We run a national satellite navigation service, and its older spacecraft are wearing out. We need replacement navigation satellites for a twelve-hour orbit, built in a steady series.

1. Deliver six satellites a year.
2. Carry the supplied navigation, crosslink and burst-detection boxes: 294 kg in all, the heaviest 38 kg, with feet for M6 screws.
3. Broadcast to the whole visible Earth at 1,575.42, 1,227.60 and 1,176.45 MHz. Provide antennas for the UHF crosslink, the S-band command link and the 96 MHz burst receivers.
4. Generate 1,950 W from sunlight at end of life, for 28 V equipment. Carry a 1,600 W load through a one-hour eclipse after any single failure in energy storage.
5. Live for five hours after launch at 500 W before any power is generated.
6. Keep one side toward Earth while collecting sunlight. Turn half round about the Earth line within 40 minutes, even with one attitude actuator dead.
7. Weigh at most 1,900 kg fuelled, and fit inside a 3.75 m diameter at launch.
8. Mate with the launcher's standard 1194 clamp band: lip 1,215 mm across, 15 degree flank.
9. Survive 6 g of thrust together with 2 g sideways on the whole craft, and 15 g on boxes and antennas.
10. Keep the stowed craft's main frequencies above 20 Hz sideways and 35 Hz along the launch axis.
11. Provide at least 150 m/s of velocity change for station keeping and disposal.
12. Keep equipment mountings below 40 °C at end of life, with sunlight of 1,414 W/m² from any side. The orbit crosses the electron belt.
13. Every electronics box must be reachable with hand tools after the body has been closed. Fuelling takes place at the launch site.

**Design reasoning**

**What the launch and the orbit ask**

1. *Load cases.* At the 1,900 kg limit, 6 g of thrust is 1,900 x 9.81 x 6 = 112 kN, and 2 g sideways is 37 kN. With the centre of mass about 1.2 m above the aft deck, the sideways load bends the craft with 45 kN m. Boxes and antennas take 15 g, so I allow one M6 insert for each 6.5 kg, or 0.96 kN.

**Getting 112 kN into a 1,194 mm circle**

2. *A central tube.* A frame of four corner posts would stand 0.91 m outside the clamp band. Each post's 28 kN would then bend the aft deck with 25 kN m. A tube of the band's own diameter avoids this. With a 3 mm wall it sees 10 MPa from thrust and 13 MPa from bending, or about 30 MPa across the four 200 mm hand holes near each end.

3. *Metal all the way.* The load runs from the lip ring through the thrust band, deck sleeves and thrust ring into the tube. Without the 36 sleeves, the M8 screws would crush the deck's honeycomb. The worst screws hold the lip ring, 0.27 m lower, where the bending is 55 kN m: each is pulled with up to 4 x 55 / (36 x 1.152) = 5.3 kN.

4. *Sandwich panels.* Two 0.5 mm aluminium skins on a 40 mm core weigh about 6 kg/m². Solid plate of equal stiffness would be 17 mm thick and weigh 46 kg/m². Four sandwich webs join the tube to the corner posts, and fourteen braces hold the floor, sides and ridge at mid-span. Skins and cores are made apart, so the skins have 9 mm holes round the equipment's M6 screws.

**Twenty square metres of panels beside a 2.3 m body**

5. *Two wings of three panels.* Each panel carries 330 W of silicon cells, so six give 1,980 W. They cover 6 x 1.964 x 1.71 = 20.2 m², far more than the body's faces could show to the Sun. With two panels a wing, each would be 2.9 m long and overhang the 2.33 m body.

6. *Folding.* Hinge knuckles on alternate faces fold each wing like a concertina. Edge rods couple the two outer folds. Springs open every hinge, since it moves only once. Three springs give each fold 4.1 N m stowed and 1.9 N m open; two dampers of 5 N m s/rad hold it to 4.1 / 10 = 0.41 rad/s. The root has 6.4 to 2.7 N m and a damper of 60 N m s/rad, so it should finish last; the deployment test must show that. Hinge friction and the twist of cold leads are still to be measured against these torques.

7. *Wing drive.* A wing has about 18 kg m² about its own axis, edge rods included. Reaching 0.6 degrees a second in one second takes 0.19 N m, plus drag. A 0.4 N m stepper alone would move in 1.5 degree steps. Through a 200 to 1 strain wave reducer it steps 0.0075 degrees and is rated at 40 N m. The titanium shaft runs in two 50 x 80 x 16 mm angular contact bearings. At its 47.6 mm thread relief, 40 N m makes about 2 MPa.

**Antennas that outgrow the Earth deck**

8. *Navigation array.* Twelve helices stand on an octagonal base, fed by a twelve-way divider. They share a 110 mm former and a 290 mm pitch with the four cupped crosslink helices. That saves tooling but costs performance: the 346 mm circumference is 1.4 to 1.8 wavelengths, where an end-fire beam wants about one.

9. *Crosslink helix.* Its cone is 580 mm across, and the 1.7 m base, the cupped helices and the sensors leave no room for it on the Earth deck. It rides on a folding arm. The arm's skewed hinge lays it under the floor, where the cone plate's rim comes within 1.85 m of the launch axis.

10. *Burst antennas.* Half a wavelength at 96 MHz is 1.56 m. Crossed steel strips on two folding masts give that length, and bend flat along their rods for launch.

**Staying pointed, powered and cool**

11. *Four wheels.* Three lie on the body axes and the fourth at equal angles to all three. Each stores about 0.036 kg m² x 628 rad/s = 23 N m s. The craft has about 4,700 kg m² about the Earth line. With two minutes each to start and stop, half a turn in 40 minutes takes 4,700 x 3.14 / 2,280 = 6.5 N m s. With the yaw wheel dead, the skewed one still gives 23 / 1.73 = 13 N m s.

12. *Propellant.* 145 kg of hydrazine at 220 s gives 220 x 9.81 x ln(1,900 / 1,755) = 171 m/s at the mass limit. Two propellants would need a second tank and feed system for no required gain.

13. *Batteries.* Two of 30 V and 110 Ah hold 6.6 kWh. An eclipse takes 1.6 kWh, or about half of one battery.

14. *Radiators.* At 20 °C, mirror tiles emit 335 W/m² and absorb 283 W/m² of full sunlight when aged. Aged white paint would absorb about 566 and emit 356, so it would take heat in. Roof and floor radiators carry tiles. The side ones are painted, as steering the wings to the Sun keeps it off them; so are the aft ones, which it does reach.

15. *Leads.* Each panel has its own lead, which lies along every fold's axis and only twists. All three pass through the hollow shaft to a slip ring. The driver cards sit in milled boxes with 8 to 10 mm walls against the electrons.

**Making, at six a year**

- Laser-cut, and rolled or folded where needed: tube shells, rings, skins, shrouds. No dedicated tools, so holes can differ from panel to panel.
- Sawn from stock: posts, braces, masts, yokes, rods. Straight pieces, with mitred ends where needed.
- Milled: radiators, hinges, lip ring. Pockets have round corners.
- Turned: drive and wheel parts. Bearing seats are cut in one chucking where they must run true.
- Spun: cups, horns, dishes, cone.
- Moulded: the tips of the twelve navigation and four cupped helices, 96 a year, with draft.
- Printed in nylon: domes, tapers, radomes.
- Bought: electronics, cores, cells, heat pipes, tank, thrusters, motors, reducers, bearings, dampers and sixteen 4 kN hold-downs. A wing of about 52 kg pulls each of its four cords with 52 x 147 / 4 = 1.9 kN.

**Assembly and service**

1. Weld the tube, rings and braces; bond in the webs and posts; bolt in the dry tank.
2. Bond and equip each panel on the bench.
3. Fit both decks, floor and roof. Leave both sides open.
4. Fit thrusters, antennas and masts; weld the lines and plug the leads through the open sides.
5. Close the sides, then fit covers, radiators and launch rests.
6. Hang the arm and wings on a weight-relief rig. Deploy, test and stow.
7. Fuel through the valve on the aft deck.

For service, the leads of wing and arm are freed at their outer ends. Then the wing comes off at its screws, as does the arm on the north side, the cover slides away, the blankets peel back, and the side panel opens as a hatch.

**Check against the brief**

The model doesn't yet have the changes that points 3, 10 and 12 call for: it still shows the helices, the divider, the edge rods and the radiators as they were before them.

1. Six a year: suits the processes; capacity to be tested on the first craft.
2. Payload: met, 294 kg on M6 inserts.
3. Broadcast: missed as wound. Before release the navigation helices need about 68 mm diameter, 50 mm pitch and a much narrower tape than the present 40 mm, which would nearly close the gaps between turns. The divider must also feed the outer eight more weakly than the inner four and in opposite phase, as equal feeds would put a null near the Earth's edge. The command antenna's helix, 503 mm round, is 3.0 to 3.7 wavelengths, and needs the horn feeds' 42 mm diameter, 30 mm pitch and 6 mm tape. The crosslink helices can't share a frequency: by girth the cupped four suit about 870 MHz, and the arm's, 1,162 mm round, about 260. Their pitches of 290 and 470 mm are also too steep for an end-fire beam. The buyer must name the frequency, and all five must be rewound for it, about one wavelength round and with a pitch of about a quarter. The resulting coverage and the other links are to be tested.
4. Power: met at the panels, 1,980 against 1,950 W, but not shown at the 28 V equipment. Losses in leads, slip ring and regulator are still to be worked out; above 30 W they call for better cells or larger panels, as these are full. Eclipse: met, 1.6 of one battery's 3.3 kWh.
5. Five hours: met, 2.5 of 6.6 kWh.
6. Half turn in 40 minutes: met by calculation, 13 against 6.5 N m s. Following the Sun with one side toward Earth: met for speed, as the wings turn at 0.6 degrees a second and the orbit needs 360 / 43,200 = 0.008.
7. Mass: met, 1,630 kg rated; adding up the pieces gives an estimate of 1,694 kg, to be weighed. Diameter: met, 3.70 m.
8. Clamp band: met for the lip, 1,215 mm and 15 degrees. The ring has no shear key, which is still to be agreed with the launcher.
9. Launch loads: to be tested.
10. Frequencies: to be tested; estimates are 27 Hz sideways and 40 Hz along the axis. The stowed edge rods are softer, at about 13 Hz, and hang on their pins alone; they need rests on the panels' edges.
11. Velocity change: met, 171 m/s at the mass limit.
12. Temperature: missed with the Sun on the aft, north or south side. The floor radiator spares only about 50 W/m² in full Sun. Turning the roof to the Sun would spare the batteries, but the brief allows any side, so a sunlit floor is still to be checked. The painted aft and side radiators take heat in while the Sun shines square on them, even at 40 °C: they absorb at least 566 W/m² and emit 356 x (313 / 293)^4 = 464. Before release they need mirror tiles too, which shed 6% less in the shade, and a heat balance with the Sun on each side in turn must set the area of all radiators. Radiation: to be tested.
13. Access: met for the boxes on the side panels, once the wing is off; to be tested for those on floor, roof and decks, which lie behind the webs and their 300 x 220 mm windows, to be enlarged wherever a tool can't reach. Fuelling on site: met.

One more weak spot: the widest bought units keep 6.6 mm foot holes, and a few may miss their inserts. Try them on each core when it arrives.

design.py (build123d, millimetres) builds the pieces and their assembly, and ends with product, the parts list, where each made piece names the folder of its shop programs. Part 1 of 5:

FILE: design.py
"""Earth lies toward -x and the wings run along y."""

from collections import defaultdict, namedtuple
from contextlib import contextmanager
from math import acos, asin, atan, atan2, ceil, copysign, cos, degrees, hypot, radians, sin, sqrt, tan

from build123d import *


# ---------------------------------------------------------------- geometry

def frame(origin, x, z):
    return Location(Plane(origin, x_dir=x, z_dir=z))


def spot(at, x=0, y=0, z=0):
    return (at * Pos(x, y, z)).position


def heading(at, way):
    return spot(at, *way) - at.position


def polar(radius, angle):
    return radius * cos(radians(angle)), radius * sin(radians(angle))


def circle_of(diameter, count, start=0):
    return [polar(diameter / 2, start + 360 * k / count) for k in range(count)]


def corners(length, width):
    return [(i * length / 2, j * width / 2) for i, j in ((-1, -1), (1, -1), (1, 1), (-1, 1))]


def row(count, pitch):
    return [(k - (count - 1) / 2) * pitch for k in range(count)]


def tube(d, wall):
    return {"type": "tube", "d": d, "wall": wall}


def box_tube(w, h, wall):
    return {"type": "box", "w": w, "h": h, "wall": wall, "r": 0}


def profile(outline, holes=()):
    return {"type": "polygon", "outline": outline, "holes": list(holes)}


def open_angle(leg, wall, angle):
    """An extruded angle with its heel on the axis, one leg along x and the other so many degrees on."""
    tip, inward = polar(leg, angle), polar(wall, angle - 90)
    return profile([(0, 0), (leg, 0), (leg, wall), (wall / tan(radians(angle / 2)), wall), (tip[0] + inward[0], tip[1] + inward[1]), tip])


def sleeve(bore, outside, length):
    return [(bore, 0), (outside, 0), (outside, length), (bore, length)]


Bar = namedtuple("Bar", "section length start end place", defaults=((0, 0), (0, 0), Location()))  # ends: mitre and bevel
Fold = namedtuple("Fold", "thickness radius flats angles")
Spun = namedtuple("Spun", "thickness hole radius mandrel")
Coil = namedtuple("Coil", "wire radius pitch angle leg preload")
Tape = namedtuple("Tape", "former width pitch turns")
Unit = namedtuple("Unit", "length width height kg sold_as")
Seat = namedtuple("Seat", "panel u v turn inserts holes foot", defaults=(0, (), (), None))  # only outer seats have a foot
Rest = namedtuple("Rest", "seat base reach height radius lean spread tilt", defaults=(0,))
HardPoint = namedtuple("HardPoint", "d floor screws skin_hole")


def between(section, a, b, face_a, face_b, across):
    """A bar from a to b, with its ends cut to lie on two faces of these normals."""
    along = (Vector(b) - Vector(a)).normalized()
    plane = Plane(a, x_dir=Vector(across) - along * along.dot(Vector(across)), z_dir=along)
    ends = [tuple(degrees(atan(-Vector(n).dot(side) / Vector(n).dot(along))) for side in (plane.x_dir, plane.y_dir)) for n in (face_a, face_b)]
    return Bar(section, (Vector(b) - Vector(a)).length, *ends, Location(plane))


X, Y, Z = Vector(1, 0, 0), Vector(0, 1, 0), Vector(0, 0, 1)
ON_BASE = (Align.CENTER, Align.CENTER, Align.MIN)
FLIP = Rot(180, 0, 0)

# ---------------------------------------------------------------- sizes: fasteners

PITCH = {3: 0.5, 4: 0.7, 6: 1, 8: 1.25, 10: 1.5, 12: 1.75}
CLEAR = {3: 3.4, 4: 4.5, 6: 6.6, 8: 9, 10: 10.5, 12: 12.5}
CAP_HEAD = {3: (5.5, 2.5), 4: (7, 3), 6: (10, 5), 8: (13, 6)}  # ISO 4762: head and key
M12_RELIEF, M50_RELIEF, EDGE_BREAK = 9.4, 47.6, 0.5
DOWEL_GRIP = 0.03  # seats are reamed so much under a 12 m6 dowel, and half as much under a 6 m6
PORT = 20  # cable hole in a panel

# ---------------------------------------------------------------- sizes: body, about the wing axis's height

HEIGHT = 3104.5
BUS = Pos(0, 0, HEIGHT)
EARTH_X, AFT_X, HALF_WIDTH, FLOOR_Z = -1230, 1100, 1115, -1100  # over the blankets
RIDGE_Z, RIDGE_HALF, ROOF_SLOPE = 1230, 300, 10
SKIN, CORE, FILM = 0.5, 40, 1
WALL = CORE + 2 * SKIN
CLAD = WALL + FILM
EAVE_Z = RIDGE_Z - (HALF_WIDTH - RIDGE_HALF) * tan(radians(ROOF_SLOPE))
SLOPE_WIDTH = (HALF_WIDTH - RIDGE_HALF) / cos(radians(ROOF_SLOPE))
BAY_FRONT, BAY_BACK, BAY_HALF, BAY_FLOOR = EARTH_X + CLAD, AFT_X - CLAD, HALF_WIDTH - CLAD, FLOOR_Z + CLAD
BAY_EAVE = EAVE_Z + CLAD * (tan(radians(ROOF_SLOPE)) - 1 / cos(radians(ROOF_SLOPE)))
BAY_LENGTH, BAY_MIDDLE = BAY_BACK - BAY_FRONT, (BAY_BACK + BAY_FRONT) / 2
SIDE_SEAM = 120  # skins and blankets are two sheets wide
SPLICE_WIDTH = 60  # a strip under each seam laps both sheets
SPOOL_BORE, SPOOL_SEAT = 12, 11  # sunk inserts for the panel screws
SKIN_HOLE, SKIN_SLEEVE_HOLE = 9, 34  # room round M6 screws and deck sleeves, whose places the core sets; feet and rings cover it

# Core structure: thrust tube, shear webs and corner posts
BARREL_D, BARREL_WALL, BARREL_SEAM = 1194, 3, 30  # in line with the thrust band and the launcher's adapter
HAND_HOLE, HAND_HOLE_LEVEL, HAND_HOLES = 200, 200, (90 - BARREL_SEAM, 180 - BARREL_SEAM)  # one between each two webs, at both decks
RING_THICK, THRUST_RING_THICK, RING_BORE = 8, 12, 1110
END_RING_D, TANK_RING = BARREL_D - 2 * BARREL_WALL - 0.2, (860, 690, THRUST_RING_THICK)
TANK_RIB_START, TANK_RIB_HEIGHTS, TANK_RIB_THICK = 395, (50, 250), 4
THRUST_CIRCLE, THRUST_COUNT = 1152, 36
THRUST_BOLTS, DECK_SLEEVE_D = circle_of(THRUST_CIRCLE, THRUST_COUNT, 180 / THRUST_COUNT), 32
DECK_SLEEVE = sleeve(CLEAR[8], DECK_SLEEVE_D, WALL)
END_RING_BOLTS, TANK_BOLTS = circle_of(THRUST_CIRCLE, 12), circle_of(730, 8, 22.5)
POST_LEG, POST_WALL, POST_GAUGE = 50, 9, 34
POST_SCREWS = [BAY_MIDDLE + x for x in row(10, 210)]
FLOOR_POST = Bar({"type": "angle", "w": POST_LEG, "h": POST_LEG, "wall": POST_WALL}, BAY_LENGTH)
EAVE_POST = Bar(open_angle(POST_LEG, POST_WALL, 90 + ROOF_SLOPE), BAY_LENGTH)
RIDGE_RAIL = Bar(open_angle(40, 3, 180 - ROOF_SLOPE), BAY_LENGTH)
WEB_CORE, WEB_WINDOW, WEB_WINDOWS, WEB_SILL = 12.7, (300, 220, 60), row(3, 720), 35  # sandwich webs, bonded into a channel at each edge
CHANNEL_SIDE, CHANNEL_WALL = 20, 3
WEB_CHANNEL = Bar({"type": "channel", "w": CHANNEL_SIDE, "h": CHANNEL_SIDE, "wall": CHANNEL_WALL}, BAY_LENGTH)
TANK_X, TANK_D, TANK_LENGTH, TANK_BOSS, TANK_FLANGE = 200, 680, 780, 25, (760, 12)
TANK_WALL, DIAPHRAGM = 2, -129  # the hydrazine lies aft of the diaphragm

FRAME_STATIONS, FRAME_THICK = (-530, TANK_X), 3
BRACE_LANES = {"floor": row(2, 680), "south": row(2, 680), "north": row(2, 680), "ridge": [0]}
BRACE_TUBE, BRACE_FOOT = tube(30, 3), (50, 12)
HARD_POINT_RIM = 6
HARD_POINTS = {  # cups bonded between the skins, where a potted insert would pull out
    "Brace hard point": HardPoint(90, 8, [(0, 0)], 16),
    "Helix hard point": HardPoint(160, 10, circle_of(64, 3, 90), SKIN_HOLE),
    "Stem hard point": HardPoint(220, 10, circle_of(110, 4), SKIN_HOLE),
    "Mast hard point": HardPoint(160, 10, corners(100, 80), SKIN_HOLE),
}

# Corner shrouds and radiators
SHROUD_FRONT, SHROUD_BACK, SHROUD_INNER = 920, 1250, 705
SHROUD_CAP, SHROUD_SEAM = 470, 4
SHROUD_BOTTOM, SHROUD_TOP = FLOOR_Z + FILM, round(EAVE_Z) - 2
SHROUD_MIDDLE = SHROUD_TOP - SHROUD_BOTTOM - 2 * (SHROUD_CAP + SHROUD_SEAM)
SHROUDS = {"lower": (SHROUD_BOTTOM, SHROUD_CAP), "middle": (SHROUD_BOTTOM + SHROUD_CAP + SHROUD_SEAM, SHROUD_MIDDLE), "upper": (SHROUD_TOP - SHROUD_CAP, SHROUD_CAP)}
SHROUD_SCREWS = {name: [(90, 110), (90, height - 110)] for name, (_, height) in SHROUDS.items()}  # they come off to open a side panel
LID = (SHROUD_BACK - SHROUD_FRONT, 416, 3)
RADIATOR_THICK, RADIATOR_FACE, RADIATOR_RIM, RADIATOR_RIB, RADIATOR_BAY, RADIATOR_CORNER = 25, 3, 8, 4, 170, 20
RADIATORS = {"Long radiator": (460, 300), "Small radiator": (330, 280), "Square radiator": (410, 440), "Wide radiator": (660, 430),
             "Roof radiator": (320, 380), "Floor radiator": (1300, 700), "Aft radiator": (1760, 370)}
RADIATOR_VENT, RADIATOR_BEVEL = (6, 3), 3
MIRROR_TILES = {"Roof radiator": "Roof mirror tiles", "Floor radiator": "Floor mirror tiles"}  # these can face the Sun: only their rims are painted
MIRROR_THICK = 0.25  # glass and its bed of silicone
PATCH = (190, 420, 3)
HEAT_PIPE, HEAT_PIPE_BEND, HEAT_PIPE_SOCKET, HEAT_PIPE_LEG, HEAT_PIPES = 12, 50, 400, 340, row(4, 180)  # side panel to aft radiator


def shroud_fold(t, foot=0):
    flank, back, inner = LID[0] - 2 * t, HALF_WIDTH - FILM - SHROUD_INNER - 3 * t, SHROUD_BACK - AFT_X + FILM - 2 * t
    return Fold(t, t, (flank, back, inner - 2 * t, foot - t), (90, 90, -90)) if foot else Fold(t, t, (flank, back, inner), (90, 90))


CAP_FOOT, CAP_FOOT_SCREWS = 30, [(0, y) for y in row(2, 250)]  # the end shrouds hold each cover's inner edge down on the aft deck
CAP_FOLD, MIDDLE_FOLD = shroud_fold(3, CAP_FOOT), shroud_fold(1.5)
CAP_RISE = CAP_FOLD.flats[1] * tan(radians(ROOF_SLOPE))
CAP_WIDTHS = {"lower": SHROUD_CAP, "upper": SHROUD_CAP + CAP_RISE}

# Launch ring. It ends in the lip of the standard 1194 clamp band, without its shear key
LAUNCH_D, LAUNCH_WALL, THRUST_WALL, LAUNCH_BAND = 1400, 3, 4, 250
LIP_D, LIP_RIM, LIP_SLOPE, LIP_BORE, LIP_HEIGHT = 1215, 5.7, 15, 1126, 25
LIP_BOLTS, FLANGE_SEAM = circle_of(THRUST_CIRCLE, THRUST_COUNT), 90 / THRUST_COUNT
FLANGE_BOLTS, FLANGE_PORTS = (circle_of(THRUST_CIRCLE, THRUST_COUNT, start) for start in (-FLANGE_SEAM, FLANGE_SEAM))
BAND_D = LAUNCH_D - 12
HUB_D, SPOKE_LEVEL = 300, 150
HUB = Bar(tube(HUB_D, 3), 140)
SPOKE = Bar(box_tube(60, 100, 2), sqrt((BARREL_D / 2 - THRUST_WALL) ** 2 - 30 ** 2) - HUB_D / 2 - 0.1)

# ---------------------------------------------------------------- sizes: antennas

ARRAY_Z, ARRAY_PITCH, ARRAY_TURN = 305, 365, 50
ARRAY = [tuple(spot(Rot(0, 0, ARRAY_TURN), a, b))[:2] for a in row(4, ARRAY_PITCH) for b in row(4, ARRAY_PITCH) if min(abs(a), abs(b)) < ARRAY_PITCH]
HORNS = circle_of(1240, 2, ARRAY_TURN)
BASE_APOTHEM, BASE_THICK, BASE_SEAM = 772, 6, 135
RIM_APOTHEM, RIM_WIDTH, RIM_HEIGHT = 750, 60, 40
RIM = Bar(box_tube(RIM_WIDTH, RIM_HEIGHT, 2), 2 * RIM_APOTHEM * tan(radians(22.5)), (-22.5, 0), (22.5, 0))
RIM_POST, RIM_SLEEVE = Bar(tube(50, 2), 190), Bar(tube(14, 2.5), RIM_HEIGHT)
RIM_HOLE = RIM_SLEEVE.section["d"] + 0.25
BASE_HOLE, BASE_WASHER = 8, (12, 6.4, 1.6)  # wide holes under ISO 7089 washers let the base meet all of the deck's inserts
RIM_POSTS, BASE_SCREWS = circle_of(1604, 8), circle_of(2 * RIM_APOTHEM, 8, 22.5)
STAND_OFFS = circle_of(420, 4, ARRAY_TURN) + circle_of(900, 8, ARRAY_TURN)  # more sleeves carry the plate between the helices
DIVIDER_D, DIVIDER_HEIGHT, DIVIDER_SCREWS = 300, 30, circle_of(330, 4, 5)
FORMER_D, FORMER_WALL = 110, 2
ARRAY_FORMER, CUP_FORMER = Bar(tube(FORMER_D, FORMER_WALL), 710), Bar(tube(FORMER_D, FORMER_WALL), 1160)
TAPE_THICK = 1
ARRAY_TAPE, CUP_TAPE = Tape(FORMER_D, 40, 290, 2.25), Tape(FORMER_D, 40, 290, 3.75)
FEED_HOLE, FEED_AHEAD, PROBE = 5, 10, 14  # the feed wire leaves its former so far ahead of the tape
TAPE_END = 70  # where round the former each tape ends, which sets its phase
TIP_LENGTH, TIP_D, NOSE_D, COLLAR_LENGTH, SPIGOT, PRINT_WALL, BOND = 220, 68, 40, 20, 20, 2.5, 0.2
TIP_WALL, TIP_DRAFT = 2.2, 0.3
FOOT_D, FOOT_FLOOR, FOOT_SCREWS = FORMER_D - 2 * FORMER_WALL - BOND, 10, HARD_POINTS["Helix hard point"].screws
ARRAY_SCREWS, JACK_TAIL = [(u + x, v + y) for u, v in ARRAY for x, y in FOOT_SCREWS], 16
TIP_RING = sleeve(NOSE_D, TIP_D, COLLAR_LENGTH)
HELIX_FOOT = [(0, 0), (FOOT_D, 0), (FOOT_D, 30), (FOOT_D - 8, 30), (FOOT_D - 8, FOOT_FLOOR), (0, FOOT_FLOOR)]
CUP = Spun(1, PORT, 3, [(0, 0), (59, 0), (105, 560)])
FEED_D, FEED_SPIGOT, CLAMP_D, CLAMP_SCREWS = 42, 12, 68, circle_of(56, 3, 90)
HORN_FORMER, DISH_FORMER = Bar(tube(FEED_D, FORMER_WALL), 235), Bar(tube(FEED_D, FORMER_WALL), 85)
HORN_TAPE, DISH_TAPE = Tape(FEED_D, 6, 30, 7), Tape(FEED_D, 6, 30, 2)  # end-fire feeds for the command link, 1.78 GHz up and 2.23 GHz down
FEED_PLUG, FEED_TOP = FEED_D - 2 * FORMER_WALL - BOND, FOOT_FLOOR + FEED_SPIGOT
CLAMP_DISC = [(0, 0), (CLAMP_D, 0), (CLAMP_D, FOOT_FLOOR), (FEED_PLUG, FOOT_FLOOR), (FEED_PLUG, FEED_TOP), (30, FEED_TOP), (30, FOOT_FLOOR),
              (0, FOOT_FLOOR)]  # holds the floor of a horn or dish, and carries its feed
HORN_SCREWS = [(u + x, v + y) for u, v in HORNS for x, y in CLAMP_SCREWS]
BASE_TAPS = ARRAY_SCREWS + HORN_SCREWS + [(x, -y) for x, y in DIVIDER_SCREWS]
HORN = Spun(1, PORT, 3, [(0, 0), (36, 0), (120, 640)])
CUPS = [(u, v) for v in (-558, -790) for u in (-185, 185)]

# Command antenna: stem, wound former, taper, pale neck and nose
STEM_D, COMMAND_D, NECK_D, STEM_LAP = 150, 160, 80, 40
STEM, COMMAND_FORMER, NECK = Bar(tube(STEM_D, 2), 580), Bar(tube(COMMAND_D, 4.9), 590), Bar(tube(NECK_D, 2), 160)
STEM_FOOT = [(0, 0), (STEM_D - 4 - BOND, 0), (STEM_D - 4 - BOND, 45), (STEM_D - 12, 45), (STEM_D - 12, FOOT_FLOOR), (0, FOOT_FLOOR)]
STEM_SCREWS = HARD_POINTS["Stem hard point"].screws
COMMAND_TAPE = Tape(COMMAND_D, 45, 290, 1.75)
TAPER_LENGTH, NOSE_LENGTH = 335, 165

# Dishes on struts
DISH = Spun(2, PORT, 12, [(0, 0), (85, 0), (180, 26), (188, 55)])
DISH_HUB_D, DISH_PLATE = 170, 6
DISH_FEET, DISH_HEADS, DISH_PAD, PAD_REACH = (320, 200), (112, 70), (66, 36), 36
DISH_LEAN = degrees(atan2(DISH_FEET[1], DISH_FEET[0]))
DISH_LEGS = (DISH_LEAN, 180 - DISH_LEAN, 180 + DISH_LEAN, -DISH_LEAN)
DISH_SPREAD = hypot(*DISH_FEET) / 2
FLOOR_DISH_HEIGHT, AFT_DISH_HEIGHT = 290, 380
FLOOR_STRUT, AFT_STRUT = (between(tube(18, 2), (DISH_SPREAD, 0, DISH_PLATE), (hypot(*DISH_HEADS) / 2, 0, h), Z, Z, X) for h in (FLOOR_DISH_HEIGHT, AFT_DISH_HEIGHT))

# Roof fittings
RADOME, RADOME_ROUND, RADOME_WALL, WHIP_OFFSET = (280, 200, 90), 45, 4, -25
WHIP_STUD, WHIP_WASHER = 20, (37, 13, 3)  # ISO 7093 washer
SHIELD, SHIELD_SCREWS, SHIELD_THREAD = Spun(1, 30, 3, [(0, 0), (28, 0), (66, 250), (66, 285)]), circle_of(40, 3, 90), 9
VALVE_BLOCK, VALVE_FOOT, THRUST_LEVEL = (44, 50, 95), (110, 50, 6), 72
VALVE_SCREWS = [(-42, 0), (42, 0)]
NOZZLES = [frame(side * VALVE_BLOCK[1] / 2 + Z * THRUST_LEVEL, side.cross(Z), side) for side in (Y, -Y)]
SERVICE_D, SERVICE_SCREWS = 76, circle_of(60, 2)  # fill and drain valves

# ---------------------------------------------------------------- sizes: boom hinge, about z; it folds from x toward y

KNUCKLE_R, TONGUE_R, TONGUE_THICK, TONGUE_REACH = 60, 58, 24, 90
CLEVIS_BACK, CLEVIS_BASE, CLEVIS_ROUND = 80, 12, 11
CHEEKS = (-67, -54, 13, 33)
CLEVIS_MIDDLE = (CHEEKS[0] + CHEEKS[3]) / 2
CLEVIS_SCREWS = [(y, z) for y in (-47, 47) for z in (-37, -4)]
CLEVIS_PATTERN = [(y, z - CLEVIS_MIDDLE) for y, z in CLEVIS_SCREWS]
PIVOT_D, BUSH_D, PEG_D, PEG_CIRCLE, PEG_PLAY = 12, 14, 12, 42, 0.2
LATCH_CIRCLE, LATCH_PIN, LATCH_TRAVEL, BOOM_FOLD = 28, 6, 6, 90
LATCH_HOLE = LATCH_PIN + 0.7  # the pin drops just before the stop
LEG_ANGLE = degrees(acos((22 + 4 / 2 + PEG_D / 2) / PEG_CIRCLE))
BOOM_SPRING = Coil(4, 22, 4.5, 7 * 360 + 180 - 2 * LEG_ANGLE, 38, 65)  # 2.7 N m open, 6.4 N m stowed
DAMPER_D, DAMPER_HUB, DAMPER_LENGTH, DAMPER_LEVER, DAMPER_SCREWS = 34, 16, 38.8, 3, circle_of(25, 2, 90)  # holds the hinge to 6 deg/s
BOOM_FLANGE, BOOM_SCREWS, BOOM_THREAD = (2 * TONGUE_R, 110, 8), (-47, 47), 17
CLEVIS_FLANGE = (2 * KNUCKLE_R, 112, 8)

# Masts
MAST_LEAN, MAST_CRANK, MAST_REACH, MAST_D, MAST_FOLD = 22, 145, 1235, 70, 87
MAST_CIRCLE, MAST_ROOTS = 1325, {"upper": 90 - MAST_LEAN, "lower": 270 - MAST_LEAN}
MAST_BRACKET, BRACKET_OVERHANG, BRACKET_ROOT = (380, 125, 10), 130, -120  # holds the hinge out, so that the stowed mast clears the roof thrusters
BRACKET_CHANNEL = Bar({"type": "channel", "w": MAST_BRACKET[1], "h": 35, "wall": MAST_BRACKET[2]}, MAST_BRACKET[0])  # the hinge's pins go in over its walls
BRACKET_SCREWS = [(x + BRACKET_ROOT, y) for x, y in HARD_POINTS["Mast hard point"].screws]
BRACKET_TAPS = [(x + BRACKET_OVERHANG, y) for x, y in CLEVIS_PATTERN]
MAST = Bar(tube(MAST_D, 3), MAST_REACH - TONGUE_R - BOOM_FLANGE[2] - CLEVIS_FLANGE[2] - CLEVIS_BACK)
ELBOW_REACH, ROD_D, ROD_WALL, PLUG_COLLAR, PLUG_STUD = 100, 40, 1.5, 6, 22
ELBOW = frame((MAST_CRANK, MAST_REACH, CLEVIS_MIDDLE), Y, -Z)
ANTENNA_ROD = Bar(tube(ROD_D, ROD_WALL), 2360)
PLUG_RELIEF, PLUG_D = (-4, 0), ROD_D - 2 * ROD_WALL - BOND
ROD_PLUG = [(0, -PLUG_STUD), (12, -PLUG_STUD), (12, PLUG_RELIEF[0]), (M12_RELIEF, PLUG_RELIEF[0]), (M12_RELIEF, 0), (ROD_D, 0), (ROD_D, PLUG_COLLAR),
            (PLUG_D, PLUG_COLLAR), (PLUG_D, 56), (0, 56)]

# Each rod carries a crossed Yagi of spring strips, for the burst detector's 96 MHz receivers
ELEMENTS = {"Reflector": 1560, "Element": 1480, "Director A": 1370, "Director B": 1250, "Director C": 1150, "Director D": 1040}  # tip to tip
DRIVEN, FEED_GAP, ELEMENT_STRIP = "Element", 6, (12, 0.5)  # the driven pair is split at the middle
ELEMENT_START, ELEMENT_PITCH = 80, 450
HUB_THICK, STRIP_OFFSET, STRIP_SCREW, FEED_SCREW = 8, 30, 20, 9  # a pair crosses on the two faces of an insulating hub
ELEMENT_HUB = sleeve(ROD_D + BOND, 84, HUB_THICK)
HUB_TAPS = [place for x in row(2, 2 * STRIP_SCREW) + row(2, 2 * FEED_SCREW) for place in ((x, STRIP_OFFSET), (STRIP_OFFSET, x))]
HUB_HOLE, HUB_HOLES = 5, circle_of(54, 4, 45)
HYBRID, CORD_CUTTER = (16, 30, 30), (12, 25)
TUCK_ROOTS, TUCK = (90, 96), 90  # stowed, the three rear pairs bend forward along the rod on a radius of 60, and the others back over them

# Crosslink helix on its arm
ARM_X, ARM_Z, ARM_D, ARM_LEG = 540, -660, 64, 125
ARM_KNEE = spot(BUS, 840, 2600, -1880)
ARM_TURN, ARM_TILT, ARM_CRANK, ARM_FOLD = 11, 8, 20, 107  # the skewed hinge stows the helix under the floor, inside a 3.75 m fairing
ARM_FOOT, ARM_FOOT_SCREWS = (170, 160, 8), corners(146, 136)
ARM_BOSS = (2 * KNUCKLE_R, CHEEKS[3] - CHEEKS[0], 30)
ARM_FACE = Pos(0, 0, ARM_BOSS[2]) * Rot(ARM_TILT, 0, 0)
CONE_DROP, CONE_PLATE, CONE_SCREWS = 100, (284, 10), circle_of(230, 4, 45)
CONE = Spun(1.5, PORT, 6, [(0, 0), (145, 0), (290, 475)])
CROSSLINK_D, DOME_HEIGHT, DOME_FLAT = 370, 190, 150
CROSSLINK_FORMER = Bar(tube(CROSSLINK_D, 2), 1080)
CROSSLINK_TAPE = Tape(CROSSLINK_D, 80, 470, 2.1)
DOME_FLOOR, DOME_CIRCLE, DOME_SLOT, DOME_RING = 6, 116, 10, (140, 92, 6)  # the floor shrinks along radial slots, under a sprung ring
DOME_SCREWS, DISC_SPRING = circle_of(DOME_CIRCLE, 6), (12.5, 6.2, 0.7, 0.8)  # DIN 2093 A 12.5, pressed from 1 to this height

# ---------------------------------------------------------------- sizes: wing; z runs outward from the side panel's inner face, x out of the wing's back

WING_X, WING_TILT = -160, 22
ROOT_AXIS, FIRST_FOLD, PANEL_PITCH, PANEL_WIDTH = CLAD + 280, CLAD + 1025, 1970, 1710
LEAF_LENGTH, LEAF_DEPTH, LEAF_HALF, LEAF_WEB = 300, 22, 13, 3
LEAF_AXIS, LUG_R, HEEL_FROM, HINGE_PIN_D = 22, 8, 10, 8
LUGS = ((-150, -140), (-127, -117), (127.5, 139.5))
HEEL = 2 * LEAF_AXIS - LEAF_HALF
HINGES, RIVETS, RIVET_LINE, RIVET_HOLE = row(3, 615), (-90, 90), 13, 4.2
HINGE_PIN, HINGE_BORE = Bar({"type": "round", "d": HINGE_PIN_D}, LEAF_LENGTH), HINGE_PIN_D + 0.2  # a dry film on the pin runs in hard-anodised lugs
LEG_DIP, DAMPER_STRAP = 2.2, 4
FOLD_LATCH, CATCH_HOLE, LATCH_ROOT, LATCH_LIFT = (46, 200, 0.25), 8, -9, 15  # drops over two screw heads when the fold is flat
PANEL_SPRING = Coil(2.5, 7, 2.8, 36 * 360 - 2 * LEG_DIP, 20, 160)  # three give 1.9 N m open and 4.1 N m stowed
PANEL_LENGTH, PANEL_CORE, PANEL_SKIN = PANEL_PITCH - 2 * LEAF_WEB, 20, 0.3
PANEL_HALF = PANEL_CORE / 2 + PANEL_SKIN
LEAF_GAP, LEAF_LEAD = 2 * PANEL_HALF + 0.8, 0.6  # room for bond lines, paint and the tube's tolerance; epoxy fills what is left
PANEL_RAIL = Bar(box_tube(PANEL_CORE, PANEL_CORE, 2), PANEL_LENGTH)
PANEL_SPAR = Bar(box_tube(PANEL_CORE, PANEL_CORE, 2), PANEL_WIDTH - 2 * PANEL_CORE)
CELL, CELL_PITCH, CELL_COUNT, RIBBON = (198, 60, 0.4), (212, 71), (8, 27), 3
BUS_BAR, BUS_BAR_LEVEL, PAD, PAD_LEVEL, PAD_HOLE = 5, 957, 10, 20, 4
TWIST_LANE, THROUGH_LANE, PAD_LANE = (k * CELL_PITCH[0] for k in (1, 2, 3))  # leads and bus bars lie between the strings
PADS, LEAD_SLOT = corners(2 * PAD_LANE, 2 * PAD_LEVEL), (64, 10)  # a lead for the next panel changes faces in a slot
KINK, ROD_SIDE, ROD_WASHER, ROD_END, ROD_TAIL = 320, 25, 2, 16, 765
ROD_HALF, ROD_ANGLE = hypot(PANEL_PITCH / 2, KINK), degrees(atan2(KINK, PANEL_PITCH / 2))
ROD_LANE = PANEL_WIDTH / 2 + ROD_WASHER + ROD_SIDE / 2
INNER_ROD, MIDDLE_ROD, OUTER_ROD = (Bar(box_tube(ROD_SIDE, ROD_SIDE, 2), span + 2 * ROD_END) for span in (ROD_TAIL + ROD_HALF, 2 * ROD_HALF, ROD_HALF))
JOURNAL_D, TENON_D, PIN_HEAD_D = 14, 12, 20
PANEL_RAIL_PINS = [(PANEL_LENGTH / 2, TENON_D)]
INNER_ROD_PINS = [(ROD_END + ROD_TAIL, JOURNAL_D), (INNER_ROD.length - ROD_END, TENON_D)]
MIDDLE_ROD_PINS = [(ROD_END + k * ROD_HALF, JOURNAL_D) for k in range(3)]
OUTER_ROD_PINS = [(ROD_END, TENON_D), (ROD_END + ROD_HALF, JOURNAL_D)]
ROD_SPACER = sleeve(JOURNAL_D + 0.2, 22, ROD_SIDE + 2 * ROD_WASHER - 0.1)
DRIVE_PLATE, DRIVE_PLATE_CORNER, PLATE_LEVEL = (440, 300, 18), 70, CLAD + 24
PLATE_POCKET, PLATE_POCKETS, PLATE_SINK = (70, 200, 14), (-165, 165), (15, 9)
STUB_FOOT, STUB_SCREWS = (290, 170, 6), corners(220, 110)
STUB_LEVEL, BOOM_SIDE = PLATE_LEVEL + DRIVE_PLATE[2] + STUB_FOOT[2], 70
STUB = Bar(box_tube(BOOM_SIDE, BOOM_SIDE, 3), ROOT_AXIS - CLEVIS_BACK - CLEVIS_FLANGE[2] - STUB_LEVEL)
STUB_PORT, STUB_HOLE = 70, 25
BOOM_LEVEL = ROOT_AXIS + TONGUE_REACH + BOOM_FLANGE[2]
BOOM = Bar(box_tube(BOOM_SIDE, BOOM_SIDE, 3), 440)
BAR_SIDE, BAR_NEAR, BAR_WALL = 60, LEAF_DEPTH + 2, 2.5
BAR_FAR, YOKE_OFFSET = BAR_NEAR + BAR_SIDE, -10
PANEL_PLANE = YOKE_OFFSET - BAR_SIDE / 2 + PANEL_HALF  # forward, so that the folded panel passes over the root hinge


def root_bar_outline(inset):
    front, tongue, back = PANEL_PLANE - PANEL_HALF + inset, PANEL_PLANE + PANEL_HALF - inset, YOKE_OFFSET + BAR_SIDE / 2 - inset
    nose, near, far = -LEAF_WEB - inset, -BAR_NEAR - inset, inset - BAR_FAR
    return [(front, far), (back, far), (back, near), (tongue, near), (tongue, nose), (front, nose)]


ROOT_BAR = Bar(profile(root_bar_outline(0), [root_bar_outline(BAR_WALL)]), PANEL_WIDTH)
STRUT_LEVEL, STRUT_SPREAD, OUTRIGGER_LEVEL = CLAD + 462, 790, CLAD + 787
YOKE_STRUTS = [between(box_tube(50, 50, 2), (YOKE_OFFSET, s * BOOM_SIDE / 2, STRUT_LEVEL), (YOKE_OFFSET, s * STRUT_SPREAD, FIRST_FOLD - BAR_FAR), Y, Z, Z) for s in (1, -1)]
TAIL_REST = spot(Pos(PANEL_PLANE, 0, FIRST_FOLD + PANEL_PITCH / 2) * Rot(0, -ROD_ANGLE, 0), ROD_SIDE + 8.1, 0, -ROD_TAIL)
OUTRIGGERS = [between(tube(ROD_SIDE, 2), (0, s * BOOM_SIDE / 2, OUTRIGGER_LEVEL), TAIL_REST + Y * s * ROD_LANE, Y, Y, Y * s) for s in (1, -1)]

# Stowed, each wing is a stack of cup-and-cone spools, drawn down on four posts by cords through their bores
TIE_HOLE, TIES = 9, corners(19 * CELL_PITCH[1], 2 * CELL_PITCH[0])
TIE_D, TIE_CONE, TIE_HALF = 30, (22, 17.4, 4), LEAF_AXIS - 0.03
TIE_SPOOL = [(TIE_HOLE, TIE_CONE[2] + 0.5 - TIE_HALF), (TIE_CONE[1] - 0.5, TIE_CONE[2] + 0.5 - TIE_HALF), (TIE_CONE[0] + 0.1, -TIE_HALF), (TIE_D, -TIE_HALF),
             (TIE_D, TIE_HALF), (TIE_CONE[0], TIE_HALF), (TIE_CONE[1], TIE_HALF + TIE_CONE[2]), (TIE_HOLE, TIE_HALF + TIE_CONE[2])]
TIE_FOOT, TIE_SCREWS, TIE_POST_D, TIE_POST_WALL, TIE_COLLAR = (204, TIE_HOLE, 12), circle_of(180, 6), 50, 4, 6
TIE_POST = Bar(tube(TIE_POST_D, TIE_POST_WALL), ROOT_AXIS - PANEL_PLANE + LEAF_AXIS - WALL - TIE_FOOT[2] - TIE_COLLAR)
TIE_PLUG = TIE_POST_D - 2 * TIE_POST_WALL - BOND
TIE_CAP = [(TIE_HOLE, -SPIGOT), (TIE_PLUG, -SPIGOT), (TIE_PLUG, 0), (TIE_POST_D, 0), (TIE_POST_D, TIE_COLLAR), (TIE_CONE[0], TIE_COLLAR),
           (TIE_CONE[1], TIE_COLLAR + TIE_CONE[2]), (TIE_HOLE, TIE_COLLAR + TIE_CONE[2])]

# ---------------------------------------------------------------- sizes: wing drive, in the wing's frame; outlines are (diameter, z)

MAIN_BEARING, BEARING_LEVELS, SEAL = (50, 80, 16), (10, -36), (55, 72, 8)
NIP = 0.1  # bearing caps stand off their faces by this, so that they bear on the rings
BEARING_SHOULDER = BEARING_LEVELS[0] + MAIN_BEARING[2]
HOUSING_FRONT, HOUSING_FLANGE, HOUSING_BACK = 36, -10, -52
SHAFT_END, SHAFT_FLANGE, SHAFT_TOP, SHAFT_BORE, SHAFT_PILOT, SHAFT_RELIEF = -50, PLATE_LEVEL - 12, PLATE_LEVEL + 6, 22, 40, (-37, -34)
GEAR_LEVEL, GEAR_RATIO, GEAR_BODY, GEAR_FLANGE, GEAR_OUTPUT, GEAR_INPUT = -80, 200, 74, (95, 8), 19, -31.5
OUTPUT_LEVEL, INPUT_LEVEL, GEAR_SEAT = GEAR_LEVEL + GEAR_OUTPUT, GEAR_LEVEL + GEAR_INPUT, GEAR_LEVEL + GEAR_FLANGE[1]
STATOR_D, STATOR_BORE, STATOR_STACK, WINDING, ROTOR_BORE, AIR_GAP = 70, 51, 10, 5, 40, 0.6
STATOR_SEAT, WINDING_ROOM, ROTOR_SEAT = STATOR_D + 0.05, STATOR_D - 3, ROTOR_BORE - 0.04
STATOR_LEVEL, LEAD_LEVEL, MOTOR_BACK, POT_LENGTH, SLIP_LENGTH = -130, -138, -148, 10, 70
MOTOR_D, MOTOR_FLOOR, LEAD_HOLE, QUILL_D = 78, MOTOR_BACK + 6, 6, 20
LINER_LENGTH, ROTOR_SOCKET = 7, 22
QUILL, QUILL_SLOT = Bar(tube(QUILL_D, 1), 126), (3, 30)
DRIVE_SCREWS, DRIVE_DOWEL, PLATE_SCREWS = circle_of(150, 8, 22.5), (75, 0), circle_of(78, 6)
GEAR_RING_SCREWS, GEAR_SCREWS, OUTPUT_SCREWS, INPUT_SCREWS = circle_of(106, 6, 15), circle_of(84, 12), circle_of(46, 8), circle_of(27.5, 6)
COUPLING_PINS, SLIP_SCREWS = circle_of(36, 2, 22.5), circle_of(56, 4, 45)
DRIVE_HOUSING = [(80, HOUSING_BACK), (116, HOUSING_BACK), (116, HOUSING_FLANGE), (170, HOUSING_FLANGE), (170, 0), (100, 0),
                 (100, HOUSING_FRONT), (72, HOUSING_FRONT), (72, BEARING_SHOULDER), (80, BEARING_SHOULDER)]
DRIVE_SHAFT = [(SHAFT_BORE, SHAFT_END), (50, SHAFT_END), (50, SHAFT_RELIEF[0]), (M50_RELIEF, SHAFT_RELIEF[0]), (M50_RELIEF, SHAFT_RELIEF[1]), (50, SHAFT_RELIEF[1]),
               (50, BEARING_SHOULDER), (55, BEARING_SHOULDER), (55, SHAFT_FLANGE), (96, SHAFT_FLANGE), (96, PLATE_LEVEL), (SHAFT_PILOT - 0.04, PLATE_LEVEL),
               (SHAFT_PILOT - 0.04, SHAFT_TOP), (SHAFT_BORE, SHAFT_TOP)]
MAIN_SPACING, MAIN_PRELOAD = BEARING_LEVELS[0] - BEARING_LEVELS[1] - MAIN_BEARING[2], 0.02  # the lock nut closes the gap at the inner spacer, back to back
INNER_SPACER, OUTER_SPACER = sleeve(50.1, 57, MAIN_SPACING - MAIN_PRELOAD), sleeve(73, 79.9, MAIN_SPACING)
GEAR_RING = [(GEAR_BODY + 0.04, GEAR_SEAT), (116, GEAR_SEAT), (116, HOUSING_BACK - NIP), (79.96, HOUSING_BACK - NIP), (79.96, -36), (GEAR_BODY + 0.04, -36)]
COUPLING_THICK, COUPLING_PILOT, OUTPUT_D, PIN_SOCKET = 10, 3, 62, (6.1, 11)
COUPLING = [(28, 0), (OUTPUT_D + 0.02, 0), (OUTPUT_D + 0.02, -COUPLING_PILOT), (68, -COUPLING_PILOT), (68, COUPLING_THICK),
            (QUILL_D + 0.1, COUPLING_THICK), (QUILL_D + 0.1, 2), (28, 2)]
ROTOR_HUB = [(34.5, -21.5), (ROTOR_SEAT, -21.5), (ROTOR_SEAT, -6.5), (44, -6.5), (44, 3), (34.04, 3), (34.04, 0), (21, 0), (21, -4), (34.5, -4)]
MOTOR_HOUSING = [(22, MOTOR_BACK), (MOTOR_D, MOTOR_BACK), (MOTOR_D, GEAR_LEVEL - 6), (95, GEAR_LEVEL - 6), (95, GEAR_LEVEL), (GEAR_BODY + 0.04, GEAR_LEVEL),
                 (GEAR_BODY + 0.04, -107), (STATOR_SEAT, -107), (STATOR_SEAT, STATOR_LEVEL), (WINDING_ROOM, STATOR_LEVEL),
                 (WINDING_ROOM, MOTOR_FLOOR), (22, MOTOR_FLOOR)]

# Driver card in its box, whose 8 to 10 mm walls shield it from the electron belt; each wing has a main and a spare
CARD, CARD_SCREWS, CARD_LEVEL = (126, 76, 1.6), corners(116, 64), 15
CARD_PLUGS, PLUG_WAYS, PLUG_LINE = row(3, 28), (4, 5, 6), CARD[1] / 2 - 9.2  # motor, potentiometer, supply and data
PLUG_PITCH, PLUG_PEG_D = 3, 3  # Micro-Fit 3.0 headers
PLUG_PEGS = [(x + side, PLUG_LINE + 4.32) for x, ways in zip(CARD_PLUGS, PLUG_WAYS) for side in row(2, (ways - 1) * PLUG_PITCH - 4.3)]

CASE, CASE_ROOM, CASE_FOOT, CASE_FLOOR, CASE_WELL = (150, 128, 40), (130, 108), (190, 128, 6), 8, 106
CASE_SCREWS, LID_SCREWS, CASE_NOTCH, CASE_LID, CASE_CORNER = corners(170, 104), corners(140, 112), (6, 23.5), 8, 8

# Reaction wheel, on its mounting face
WHEEL_BEARING, WHEEL_LEVELS, WHEEL_STATOR, WHEEL_PLATE, WHEEL_WEB = (15, 32, 9), (18, 37), 21, 8, 46
WHEEL_D, WHEEL_FLOOR, FLYWHEEL_D, FLYWHEEL_RIM = 274, 14, 220, 74
WHEEL_BASE = [(16, 0), (WHEEL_D, 0), (WHEEL_D, WHEEL_PLATE), (82, WHEEL_PLATE), (82, 32), (STATOR_SEAT, 32), (STATOR_SEAT, WHEEL_STATOR),
              (WINDING_ROOM, WHEEL_STATOR), (WINDING_ROOM, WHEEL_FLOOR), (16, WHEEL_FLOOR)]
FLYWHEEL = [(28, 16), (ROTOR_SEAT, 16), (ROTOR_SEAT, 33), (46, 33), (46, 40), (FLYWHEEL_D, 40), (FLYWHEEL_D, FLYWHEEL_RIM),
            (186, FLYWHEEL_RIM), (186, WHEEL_WEB - NIP), (32, WHEEL_WEB - NIP), (32, 18), (28, 18)]
SPINDLE_TOP, SPINDLE_RELIEF = 58, (44, 47)
SPINDLE = [(0, 0.5), (16.05, 0.5), (16.05, WHEEL_FLOOR), (20, WHEEL_FLOOR), (20, 18), (15, 18), (15, SPINDLE_RELIEF[0]), (M12_RELIEF, SPINDLE_RELIEF[0]),
           (M12_RELIEF, SPINDLE_RELIEF[1]), (12, SPINDLE_RELIEF[1]), (12, SPINDLE_TOP), (0, SPINDLE_TOP)]
WHEEL_SPACING, WHEEL_PRELOAD = WHEEL_LEVELS[1] - WHEEL_LEVELS[0] - WHEEL_BEARING[2], 0.02  # the nut closes the gap at the inner spacer: about 100 N, back to back
WHEEL_INNER_SPACER, WHEEL_OUTER_SPACER = sleeve(15.1, 20, WHEEL_SPACING - WHEEL_PRELOAD), sleeve(28, 31.9, WHEEL_SPACING)
BALANCE_HOLES, BALANCE_DEPTH = circle_of(203, 12), 8  # take trim screws as the balancing machine asks
RETAINER, RETAINER_SCREWS = (28, 70, 2), circle_of(58, 3)
COVER_R, COVER_DEPTH = 116, 72
WHEEL_COVER = Spun(1.5, 0, 4, [(0, 0), (COVER_R - 2, 0), (COVER_R, COVER_DEPTH), (WHEEL_D / 2, COVER_DEPTH)])
WHEEL_SCREWS, COVER_SCREWS, WHEEL_LEAD = circle_of(257, 4, 45), circle_of(257, 4), 34
SKEW = degrees(acos(1 / sqrt(3)))
SKEW_FOLD, SKEW_WIDTH = Fold(4, 6, (45, 320, 320, 45), (SKEW, -2 * SKEW, SKEW)), 290


def fold_stations(fold):
    """The frame at the start of each flat of a folded sheet, on its underside."""
    at, stations = Location(), []
    for flat, angle in zip(fold.flats, (*fold.angles, 0)):
        stations.append(at)
        centre = fold.thickness + fold.radius if angle > 0 else -fold.radius
        at = at * Pos(flat, 0, centre) * Rot(0, -angle, 0) * Pos(0, 0, -centre)
    return stations


SKEW_SPAN = spot(fold_stations(SKEW_FOLD)[3], SKEW_FOLD.flats[3]).X
SKEW_FACE = fold_stations(SKEW_FOLD)[1] * Pos(SKEW_FOLD.flats[1] / 2, SKEW_WIDTH / 2, SKEW_FOLD.thickness)
SKEW_SCREWS = corners(SKEW_SPAN - 32, 230)

# ---------------------------------------------------------------- equipment and where it sits

UNIT_FOOT, UNIT_EAR, SOCKET_LEVEL, SOCKET_REACH, SOCKET_PITCH = 6, 24, 45, 25, 70
POWER_LEVEL, POWER_SOCKETS = 200, {"Battery": [0], "Power regulator": row(4, SOCKET_PITCH)}  # 100 A, for the wing and battery leads
INSERT_KG = 6.5  # at 15 g, half of what pulls a potted insert out
UNITS = {  # inside the body
    "Rubidium clock": Unit(215, 140, 160, 6.15, "rubidium frequency standard 10.23 MHz, 28 V 39 W"),
    "Caesium clock": Unit(420, 190, 170, 13, "caesium beam frequency standard 10.23 MHz, 28 V 30 W"),
    "Synthesiser": Unit(300, 250, 180, 13, "frequency synthesiser and clock selector, 28 V 35 W"),
    "Navigation data unit": Unit(450, 350, 280, 38, "navigation data unit, redundant, 28 V 110 W"),
    "Burst processor": Unit(420, 340, 260, 34, "burst detector processor, 28 V 90 W"),
    "Crosslink radio": Unit(450, 320, 240, 32, "UHF crosslink transponder, redundant, 28 V 160 W"),
    "Transmitter": Unit(520, 320, 200, 30, "L-band modulator and GaAs amplifier, redundant, 28 V 250 W"),
    "Converter": Unit(260, 340, 180, 16, "transmitter supply converter, 28 V 280 W"),
    "Combiner": Unit(400, 300, 160, 14, "L1, L2 and L5 cavity triplexer"),
    "Command radio": Unit(300, 250, 180, 13, "S-band command transponder, redundant, 28 V 45 W"),
    "Power regulator": Unit(520, 380, 260, 42, "array regulator and battery charger, 28 V 3000 W, with fuses and undervoltage trip"),
    "Battery": Unit(620, 420, 280, 76, "nickel-hydrogen battery, 24 pressure cells, 30 V 110 Ah, with 80 A fuse and thermistors"),
    "Computer": Unit(420, 300, 200, 24, "flight computer with bus controller and watchdog, redundant, 28 V 60 W"),
    "Gyro unit": Unit(260, 220, 160, 9, "four-axis gyro unit, 28 V 30 W"),
    "Wheel driver": Unit(320, 240, 160, 11, "four-channel brushless wheel driver, 28 V 4 x 6 A"),
    "Firing unit": Unit(300, 220, 150, 9, "release, valve and torquer driver with arming relays, 28 V 10 A"),
    "Fuse unit": Unit(160, 440, 130, 7, "fused power distribution unit with remote terminal and heater switches, twin bus bars, 28 V 100 A"),
    "Valve panel": Unit(360, 200, 110, 9, "hydrazine latch valves, filter and pressure transducer on a heated plate, with outlets for tank and line heaters, 28 V 60 W"),
    "Torque rod": Unit(800, 50, 70, 5, "magnetic torque rod 110 A m2 in its clamps, 28 V 4 W"),
}
SENSORS = {  # box-shaped units on the outside
    "X-ray sensor": Unit(450, 460, 220, 24, "burst detector X-ray sensor, blanketed, 28 V 15 W"),
    "Earth sensor": Unit(410, 300, 220, 9, "infrared Earth sensor, redundant, 28 V 8 W"),
    "Sun sensor": Unit(300, 100, 260, 3, "two-axis Sun sensor on its pedestal, 28 V 1 W"),
    "Coarse Sun sensor": Unit(60, 60, 40, 0.2, "two-axis coarse Sun sensor, field 170 deg, redundant photocells"),  # on the other five faces
    "Umbilical box": Unit(300, 240, 100, 3, "umbilical box with arming plugs and separation switches"),
    "Arm switch": Unit(140, 100, 90, 1, "optical deployed switch for the helix arm, 28 V 1 W"),
}
EYES = {"Optical sensor": (220, 130), "Dosimeter": (200, 130), "Laser reflector": (150, 200)}  # round ones: diameter and height

SLOPE_MIDDLE = ((RIDGE_HALF + HALF_WIDTH) / 2, (RIDGE_Z + EAVE_Z) / 2)
PANELS = {  # each on its inner face, with z outward
    "earth": BUS * frame((BAY_FRONT, 0, 0), -Y, -X),
    "aft": BUS * frame((BAY_BACK, 0, 0), Y, X),
    "south": BUS * frame((0, -BAY_HALF, 0), X, -Y),
    "north": BUS * frame((0, BAY_HALF, 0), X, Y),
    "floor": BUS * frame((0, 0, BAY_FLOOR), X, -Z),
    "ridge": BUS * Pos(0, 0, RIDGE_Z - CLAD),
    "south slope": BUS * Pos(0, -SLOPE_MIDDLE[0], SLOPE_MIDDLE[1]) * Rot(ROOF_SLOPE, 0, 0) * Pos(0, 0, -CLAD),
    "north slope": BUS * Pos(0, *SLOPE_MIDDLE) * Rot(-ROOF_SLOPE, 0, 0) * Pos(0, 0, -CLAD),
}
SEAMS = {"earth": (X, 0), "aft": (X, 0), "floor": (Y, 0), "south": (Y, SIDE_SEAM), "north": (Y, -SIDE_SEAM)}
UPWARD = {"south": 1, "north": -1}
AISLE, FUSE_U = 300, 740
RACKS = {  # unit, place along the body and side of the cable aisle; the braces land between them
    "south": [("Rubidium clock", -1000, 1), ("Rubidium clock", -720, 1), ("Caesium clock", -240, 1), ("Synthesiser", 425, 1),
              ("Navigation data unit", -860, -1), ("Burst processor", -200, -1), ("Crosslink radio", 498, -1)],
    "north": [("Combiner", -930, 1), ("Transmitter", -170, 1), ("Transmitter", 535, -1), ("Transmitter", -870, -1),
              ("Converter", -325, -1), ("Converter", -10, -1), ("Converter", 405, 1)],
    "floor": [("Battery", 585, 1), ("Battery", 585, -1), ("Power regulator", -170, 1), ("Wheel driver", -200, -1)],
    "south slope": [("Computer", -600, -1), ("Gyro unit", -100, -1)],
    "north slope": [("Command radio", -910, 1), ("Firing unit", -100, 1)],
}


def seat_flat(seat):
    """A seat in the frame of its panel, with z away from the face that it lies on."""
    at = Pos(seat.u, seat.v) * Rot(0, 0, seat.turn)
    return at * Pos(0, 0, WALL) if seat.foot else at * FLIP


def seat_frame(seat):
    return PANELS[seat.panel] * seat_flat(seat)


def hinge_frame(face):
    return face * frame((0, -CLEVIS_MIDDLE, CLEVIS_BACK), Z, Y)


def mast_root(name):
    return hinge_frame(seat_frame(MAST_SEATS[name]) * Pos(BRACKET_OVERHANG, 0, MAST_BRACKET[2]))


def stowed_mast(name):
    at = mast_root(name) * Rot(0, 0, MAST_FOLD)
    return Axis(spot(at, MAST_CRANK), heading(at, Y))


def stowed_rod(name):
    at = mast_root(name) * Rot(0, 0, MAST_FOLD) * ELBOW * Rot(0, 0, MAST_FOLD)
    return Axis(at.position, heading(at, -Y))


def stowed_arm(point, way):
    return Axis(point, way).located(ARM_HINGE * Rot(0, 0, ARM_FOLD) * ARM_HINGE.inverse())


def rest_under(panel, axis, u, d, lean=0, spread=50):
    """The rest for a stowed tube, where its axis passes u; the seat looks so many degrees to the side."""
    line = axis.located(PANELS[panel].inverse())
    way = line.direction if line.direction.X > 0 else -line.direction
    centre, rise, turn = line.position + way * ((u - line.position.X) / way.X), asin(abs(way.Z)), degrees(atan2(way.Y, way.X))
    hole = spot(Pos(centre) * Rot(0, 0, turn), -REST_OFFSET, d / 2 * sin(radians(lean)))
    height = centre.Z - WALL - REST_FOOT[2] - d / 2 * (1 / cos(rise) - 1) - REST_THICK / 2 * tan(rise)
    seat, radius = Seat(panel, hole.X, hole.Y, turn, REST_SCREWS, (), REST_FOOT[:2]), d / 2 + REST_PLAY
    return Rest(seat, REST_BASE, -radius * sin(radians(lean)), height, radius, lean, spread)


def rest_frame(seat, tilt):
    return seat_frame(seat) * frame((REST_OFFSET - REST_THICK / 2, 0, REST_FOOT[2]), Y, X) * Rot(-tilt, 0, 0)


def rest_beside(panel, axis, u, v, d, spread=50):
    """A rest that reaches out past the panel's edge to a stowed tube, and stands square to it."""
    way = axis.located(PANELS[panel].inverse()).direction
    seat, tilt = Seat(panel, u, v, degrees(atan2(way.Y, way.X)), REST_SCREWS, (), REST_FOOT[:2]), degrees(asin(way.Z))
    reach, height, _ = axis.located(rest_frame(seat, tilt).inverse()).position
    return Rest(seat, WIDE_REST_BASE, reach, height, d / 2 + REST_PLAY, degrees(atan2(-reach, height)), spread, tilt)


def unit_screws(unit):
    count = max(2, ceil(unit.kg / INSERT_KG / 2))
    return [(x, y) for x in row(2, unit.length + UNIT_EAR) for y in row(count, (unit.width - 24) / (count - 1))]


def eye_screws(name):
    return circle_of(EYES[name][0] + 20, 4, 45)


def rack_seat(panel, name, u, side):
    edge = -SLOPE_WIDTH / 2 + 60 if "slope" in panel else AISLE
    return Seat(panel, u, side * (edge + UNITS[name].width / 2), 0 if side > 0 else 180, unit_screws(UNITS[name]))


def outer_seat(name, panel, u, v, turn=0, port=0):
    if name in EYES:
        return Seat(panel, u, v, turn, eye_screws(name), CENTRE_PORT, EYES[name][0] + 44)
    unit = SENSORS[name]
    return Seat(panel, u, v, turn, unit_screws(unit), [(port, 0, PORT)], (unit.length + 2 * UNIT_EAR, unit.width))


CENTRE_PORT = [(0, 0, PORT)]
UNIT_SEATS = [(name, rack_seat(panel, name, u, side)) for panel, rack in RACKS.items() for name, u, side in rack]
UNIT_SEATS += [(name, Seat(panel, u, v, turn, unit_screws(UNITS[name]))) for name, panel, u, v, turn in (  # the torque rods lie far from the clocks
    ("Valve panel", "aft", -800, 0, -90), ("Torque rod", "earth", -830, 0, 90), ("Torque rod", "aft", 0, 740, 180), ("Torque rod", "north slope", 300, 200, 0))]
FUSE_SEATS = {panel: Seat(panel, FUSE_U, 0, 0, unit_screws(UNITS["Fuse unit"])) for panel in ("south", "north", "floor", "ridge")}
DRIVE_SEATS = {side: Seat(side, WING_X, 0, 0, DRIVE_SCREWS, [(0, 0, 100.4), (*DRIVE_DOWEL, 6.1)]) for side in UPWARD}
CASE_SEATS = {side: (Seat(side, FUSE_U, AISLE + 80, 0, CASE_SCREWS), Seat(side, -560, 0, 90, CASE_SCREWS)) for side in UPWARD}
WHEEL_SEATS = {"yaw": Seat("aft", 800, 0, 90, WHEEL_SCREWS), "pitch": Seat("south", 895, -520, 90, WHEEL_SCREWS), "roll": Seat("floor", -850, 480, -90, WHEEL_SCREWS)}
SKEW_SEAT = Seat("floor", -870, -400, 45, SKEW_SCREWS)
SENSOR_SEATS = [(name, outer_seat(name, *where)) for name, *where in (
    ("X-ray sensor", "earth", 870, -500, 90), ("Earth sensor", "earth", 875, -935), ("Sun sensor", "earth", 530, 1075, -18), ("Sun sensor", "earth", -930, 560, 90),
    ("Optical sensor", "earth", -850, 930), ("Dosimeter", "earth", 940, 815), ("Laser reflector", "earth", 500, -660),
    ("Umbilical box", "aft", 70, -860), ("Arm switch", "north", ARM_X, 515, 0, 45),
    *(("Coarse Sun sensor", *where) for where in (("ridge", 420, 0), ("floor", -330, 0), ("south", -800, 0), ("north", -800, 0), ("aft", 480, -900), ("aft", -480, 950))))]
RADIATOR_SEATS = [(name, Seat(panel, u, v, foot=RADIATORS[name])) for name, panel, u, v in (
    *(("Long radiator", "south", -665, v) for v in (-520, 520)), *(("Small radiator", "south", 285, v) for v in (-510, 555)),
    ("Square radiator", "north", 365, -700), *(("Wide radiator", "north", -795, v) for v in (-640, 640)),
    ("Square radiator", "north", 225, 640),  # set forward, clear of the arm's hinge
    ("Roof radiator", "south slope", 425, -150), ("Roof radiator", "north slope", 425, 150), ("Floor radiator", "floor", -550, -500))]
LID_V = {"south slope": [(LID[1] - SLOPE_WIDTH) / 2 - 2], "north slope": [(SLOPE_WIDTH - LID[1]) / 2 + 2], "floor": row(2, 2 * HALF_WIDTH + 4 - LID[1])}
LID_SEATS = [Seat(panel, (SHROUD_FRONT + SHROUD_BACK) / 2, v, foot=LID[:2]) for panel, places in LID_V.items() for v in places]
CAP_SEATS = [Seat("aft", u, SHROUDS[name][0] + width / 2, 0, CAP_FOOT_SCREWS, (), (CAP_FOOT, width + CAP_FOOT))
             for u in row(2, 2 * SHROUD_INNER - CAP_FOOT) for name, width in CAP_WIDTHS.items()]
PATCH_SEAT = Seat("ridge", -830, -50, foot=PATCH[:2])
RADOME_SEATS = [Seat("ridge", u, 0, 0, (), [(WHIP_OFFSET, 0, PORT)], RADOME[:2]) for u in (-385, 100)]
THRUSTER_SEATS = [Seat(panel, u, v, 0, VALVE_SCREWS, CENTRE_PORT, VALVE_FOOT[:2])
                  for panel, v in (("south slope", -50), ("north slope", 50)) for u in (-1070, 770)]
TRIM_SEATS = [Seat("aft", u, v, turn, VALVE_SCREWS, CENTRE_PORT, VALVE_FOOT[:2])
              for v, turn in ((1120, 0), (-1035, 180)) for u in row(2, 560)]  # each fires outward over the deck's edge
SERVICE_SEATS = {name: Seat("aft", -630, v, 90, SERVICE_SCREWS, CENTRE_PORT, SERVICE_D) for name, v in (("Fill valve", -480), ("Gas valve", 480))}
HEAT_PIPE_SEAT = Seat("aft", 0, 0, 0, (), [(y, z, 18) for y in row(2, 2 * BAY_HALF + WALL) for z in HEAT_PIPES])
ENGINE_SCREWS = circle_of(70, 3)
ENGINE_SEATS = [Seat("aft", u, v, 0, ENGINE_SCREWS, CENTRE_PORT, 90) for u, v in circle_of(600, 4, 45)]
LAUNCH_SEAT = Seat("aft", 0, 0, 0, (), [(*place, DECK_SLEEVE_D + BOND) for place in THRUST_BOLTS], LIP_D)
BASE_SEAT = Seat("earth", 0, ARRAY_Z, 0, BASE_SCREWS + STAND_OFFS, CENTRE_PORT, circle_of((2 * RIM_APOTHEM + RIM_WIDTH + 2) / cos(radians(22.5)), 8))
CUP_SEATS = [Seat("earth", u, v, 0, (), CENTRE_PORT, 120) for u, v in CUPS]
STEM_SEAT = Seat("earth", -800, -850, 0, (), CENTRE_PORT, STEM_D)
HORN_SEATS = [Seat("earth", u, ARRAY_Z + v, 0, (), CENTRE_PORT, PORT) for u, v in HORNS]
BRACE_SEATS = [Seat(panel, u, v) for panel, lanes in BRACE_LANES.items() for u in FRAME_STATIONS for v in lanes]
MAST_POINT_SEATS = [Seat("aft", *polar(MAST_CIRCLE - BRACKET_OVERHANG + BRACKET_ROOT, angle), angle, foot=MAST_BRACKET[1]) for angle in MAST_ROOTS.values()]
HARD_POINT_SEATS = [*(("Brace hard point", seat) for seat in BRACE_SEATS), *(("Helix hard point", seat) for seat in CUP_SEATS), ("Stem hard point", STEM_SEAT),
                    *(("Mast hard point", seat) for seat in MAST_POINT_SEATS)]
DISH_SEATS = [Seat(panel, u, v, 0, (), CENTRE_PORT, PORT) for panel, u, v in (("aft", 0, 930), ("floor", 850, 0), ("floor", 425, 0))]
PAD_SEATS = [[Seat(dish.panel, dish.u + polar(DISH_SPREAD + PAD_REACH / 2, leg)[0], dish.v + polar(DISH_SPREAD + PAD_REACH / 2, leg)[1], leg, [(PAD_REACH / 2, 0)], (), DISH_PAD)
              for leg in DISH_LEGS] for dish in DISH_SEATS]
MAST_SEATS = {name: Seat("aft", *polar(MAST_CIRCLE - BRACKET_OVERHANG, angle), angle, (), [(-215, 0, PORT)], MAST_BRACKET[:2])
              for name, angle in MAST_ROOTS.items()}
ARM_SEAT = Seat("north", ARM_X, -ARM_Z - CLEVIS_MIDDLE, 180 + ARM_TURN, ARM_FOOT_SCREWS, [(0, -115, PORT)], ARM_FOOT[:2])
ARM_HINGE = hinge_frame(seat_frame(ARM_SEAT) * ARM_FACE)
ARM_START, ARM_HEAD = ARM_HINGE * Rot(0, 0, -ARM_CRANK) * frame(X * (TONGUE_REACH + BOOM_FLANGE[2]), Y, X), frame(ARM_KNEE - X * ARM_LEG - Z * CONE_DROP, Y, -X)
ARM_WAY = (ARM_KNEE - ARM_START.position).normalized()
ARM = between(tube(ARM_D, 3), ARM_START.position, ARM_KNEE, heading(ARM_START, Z), ARM_WAY - X, -X)
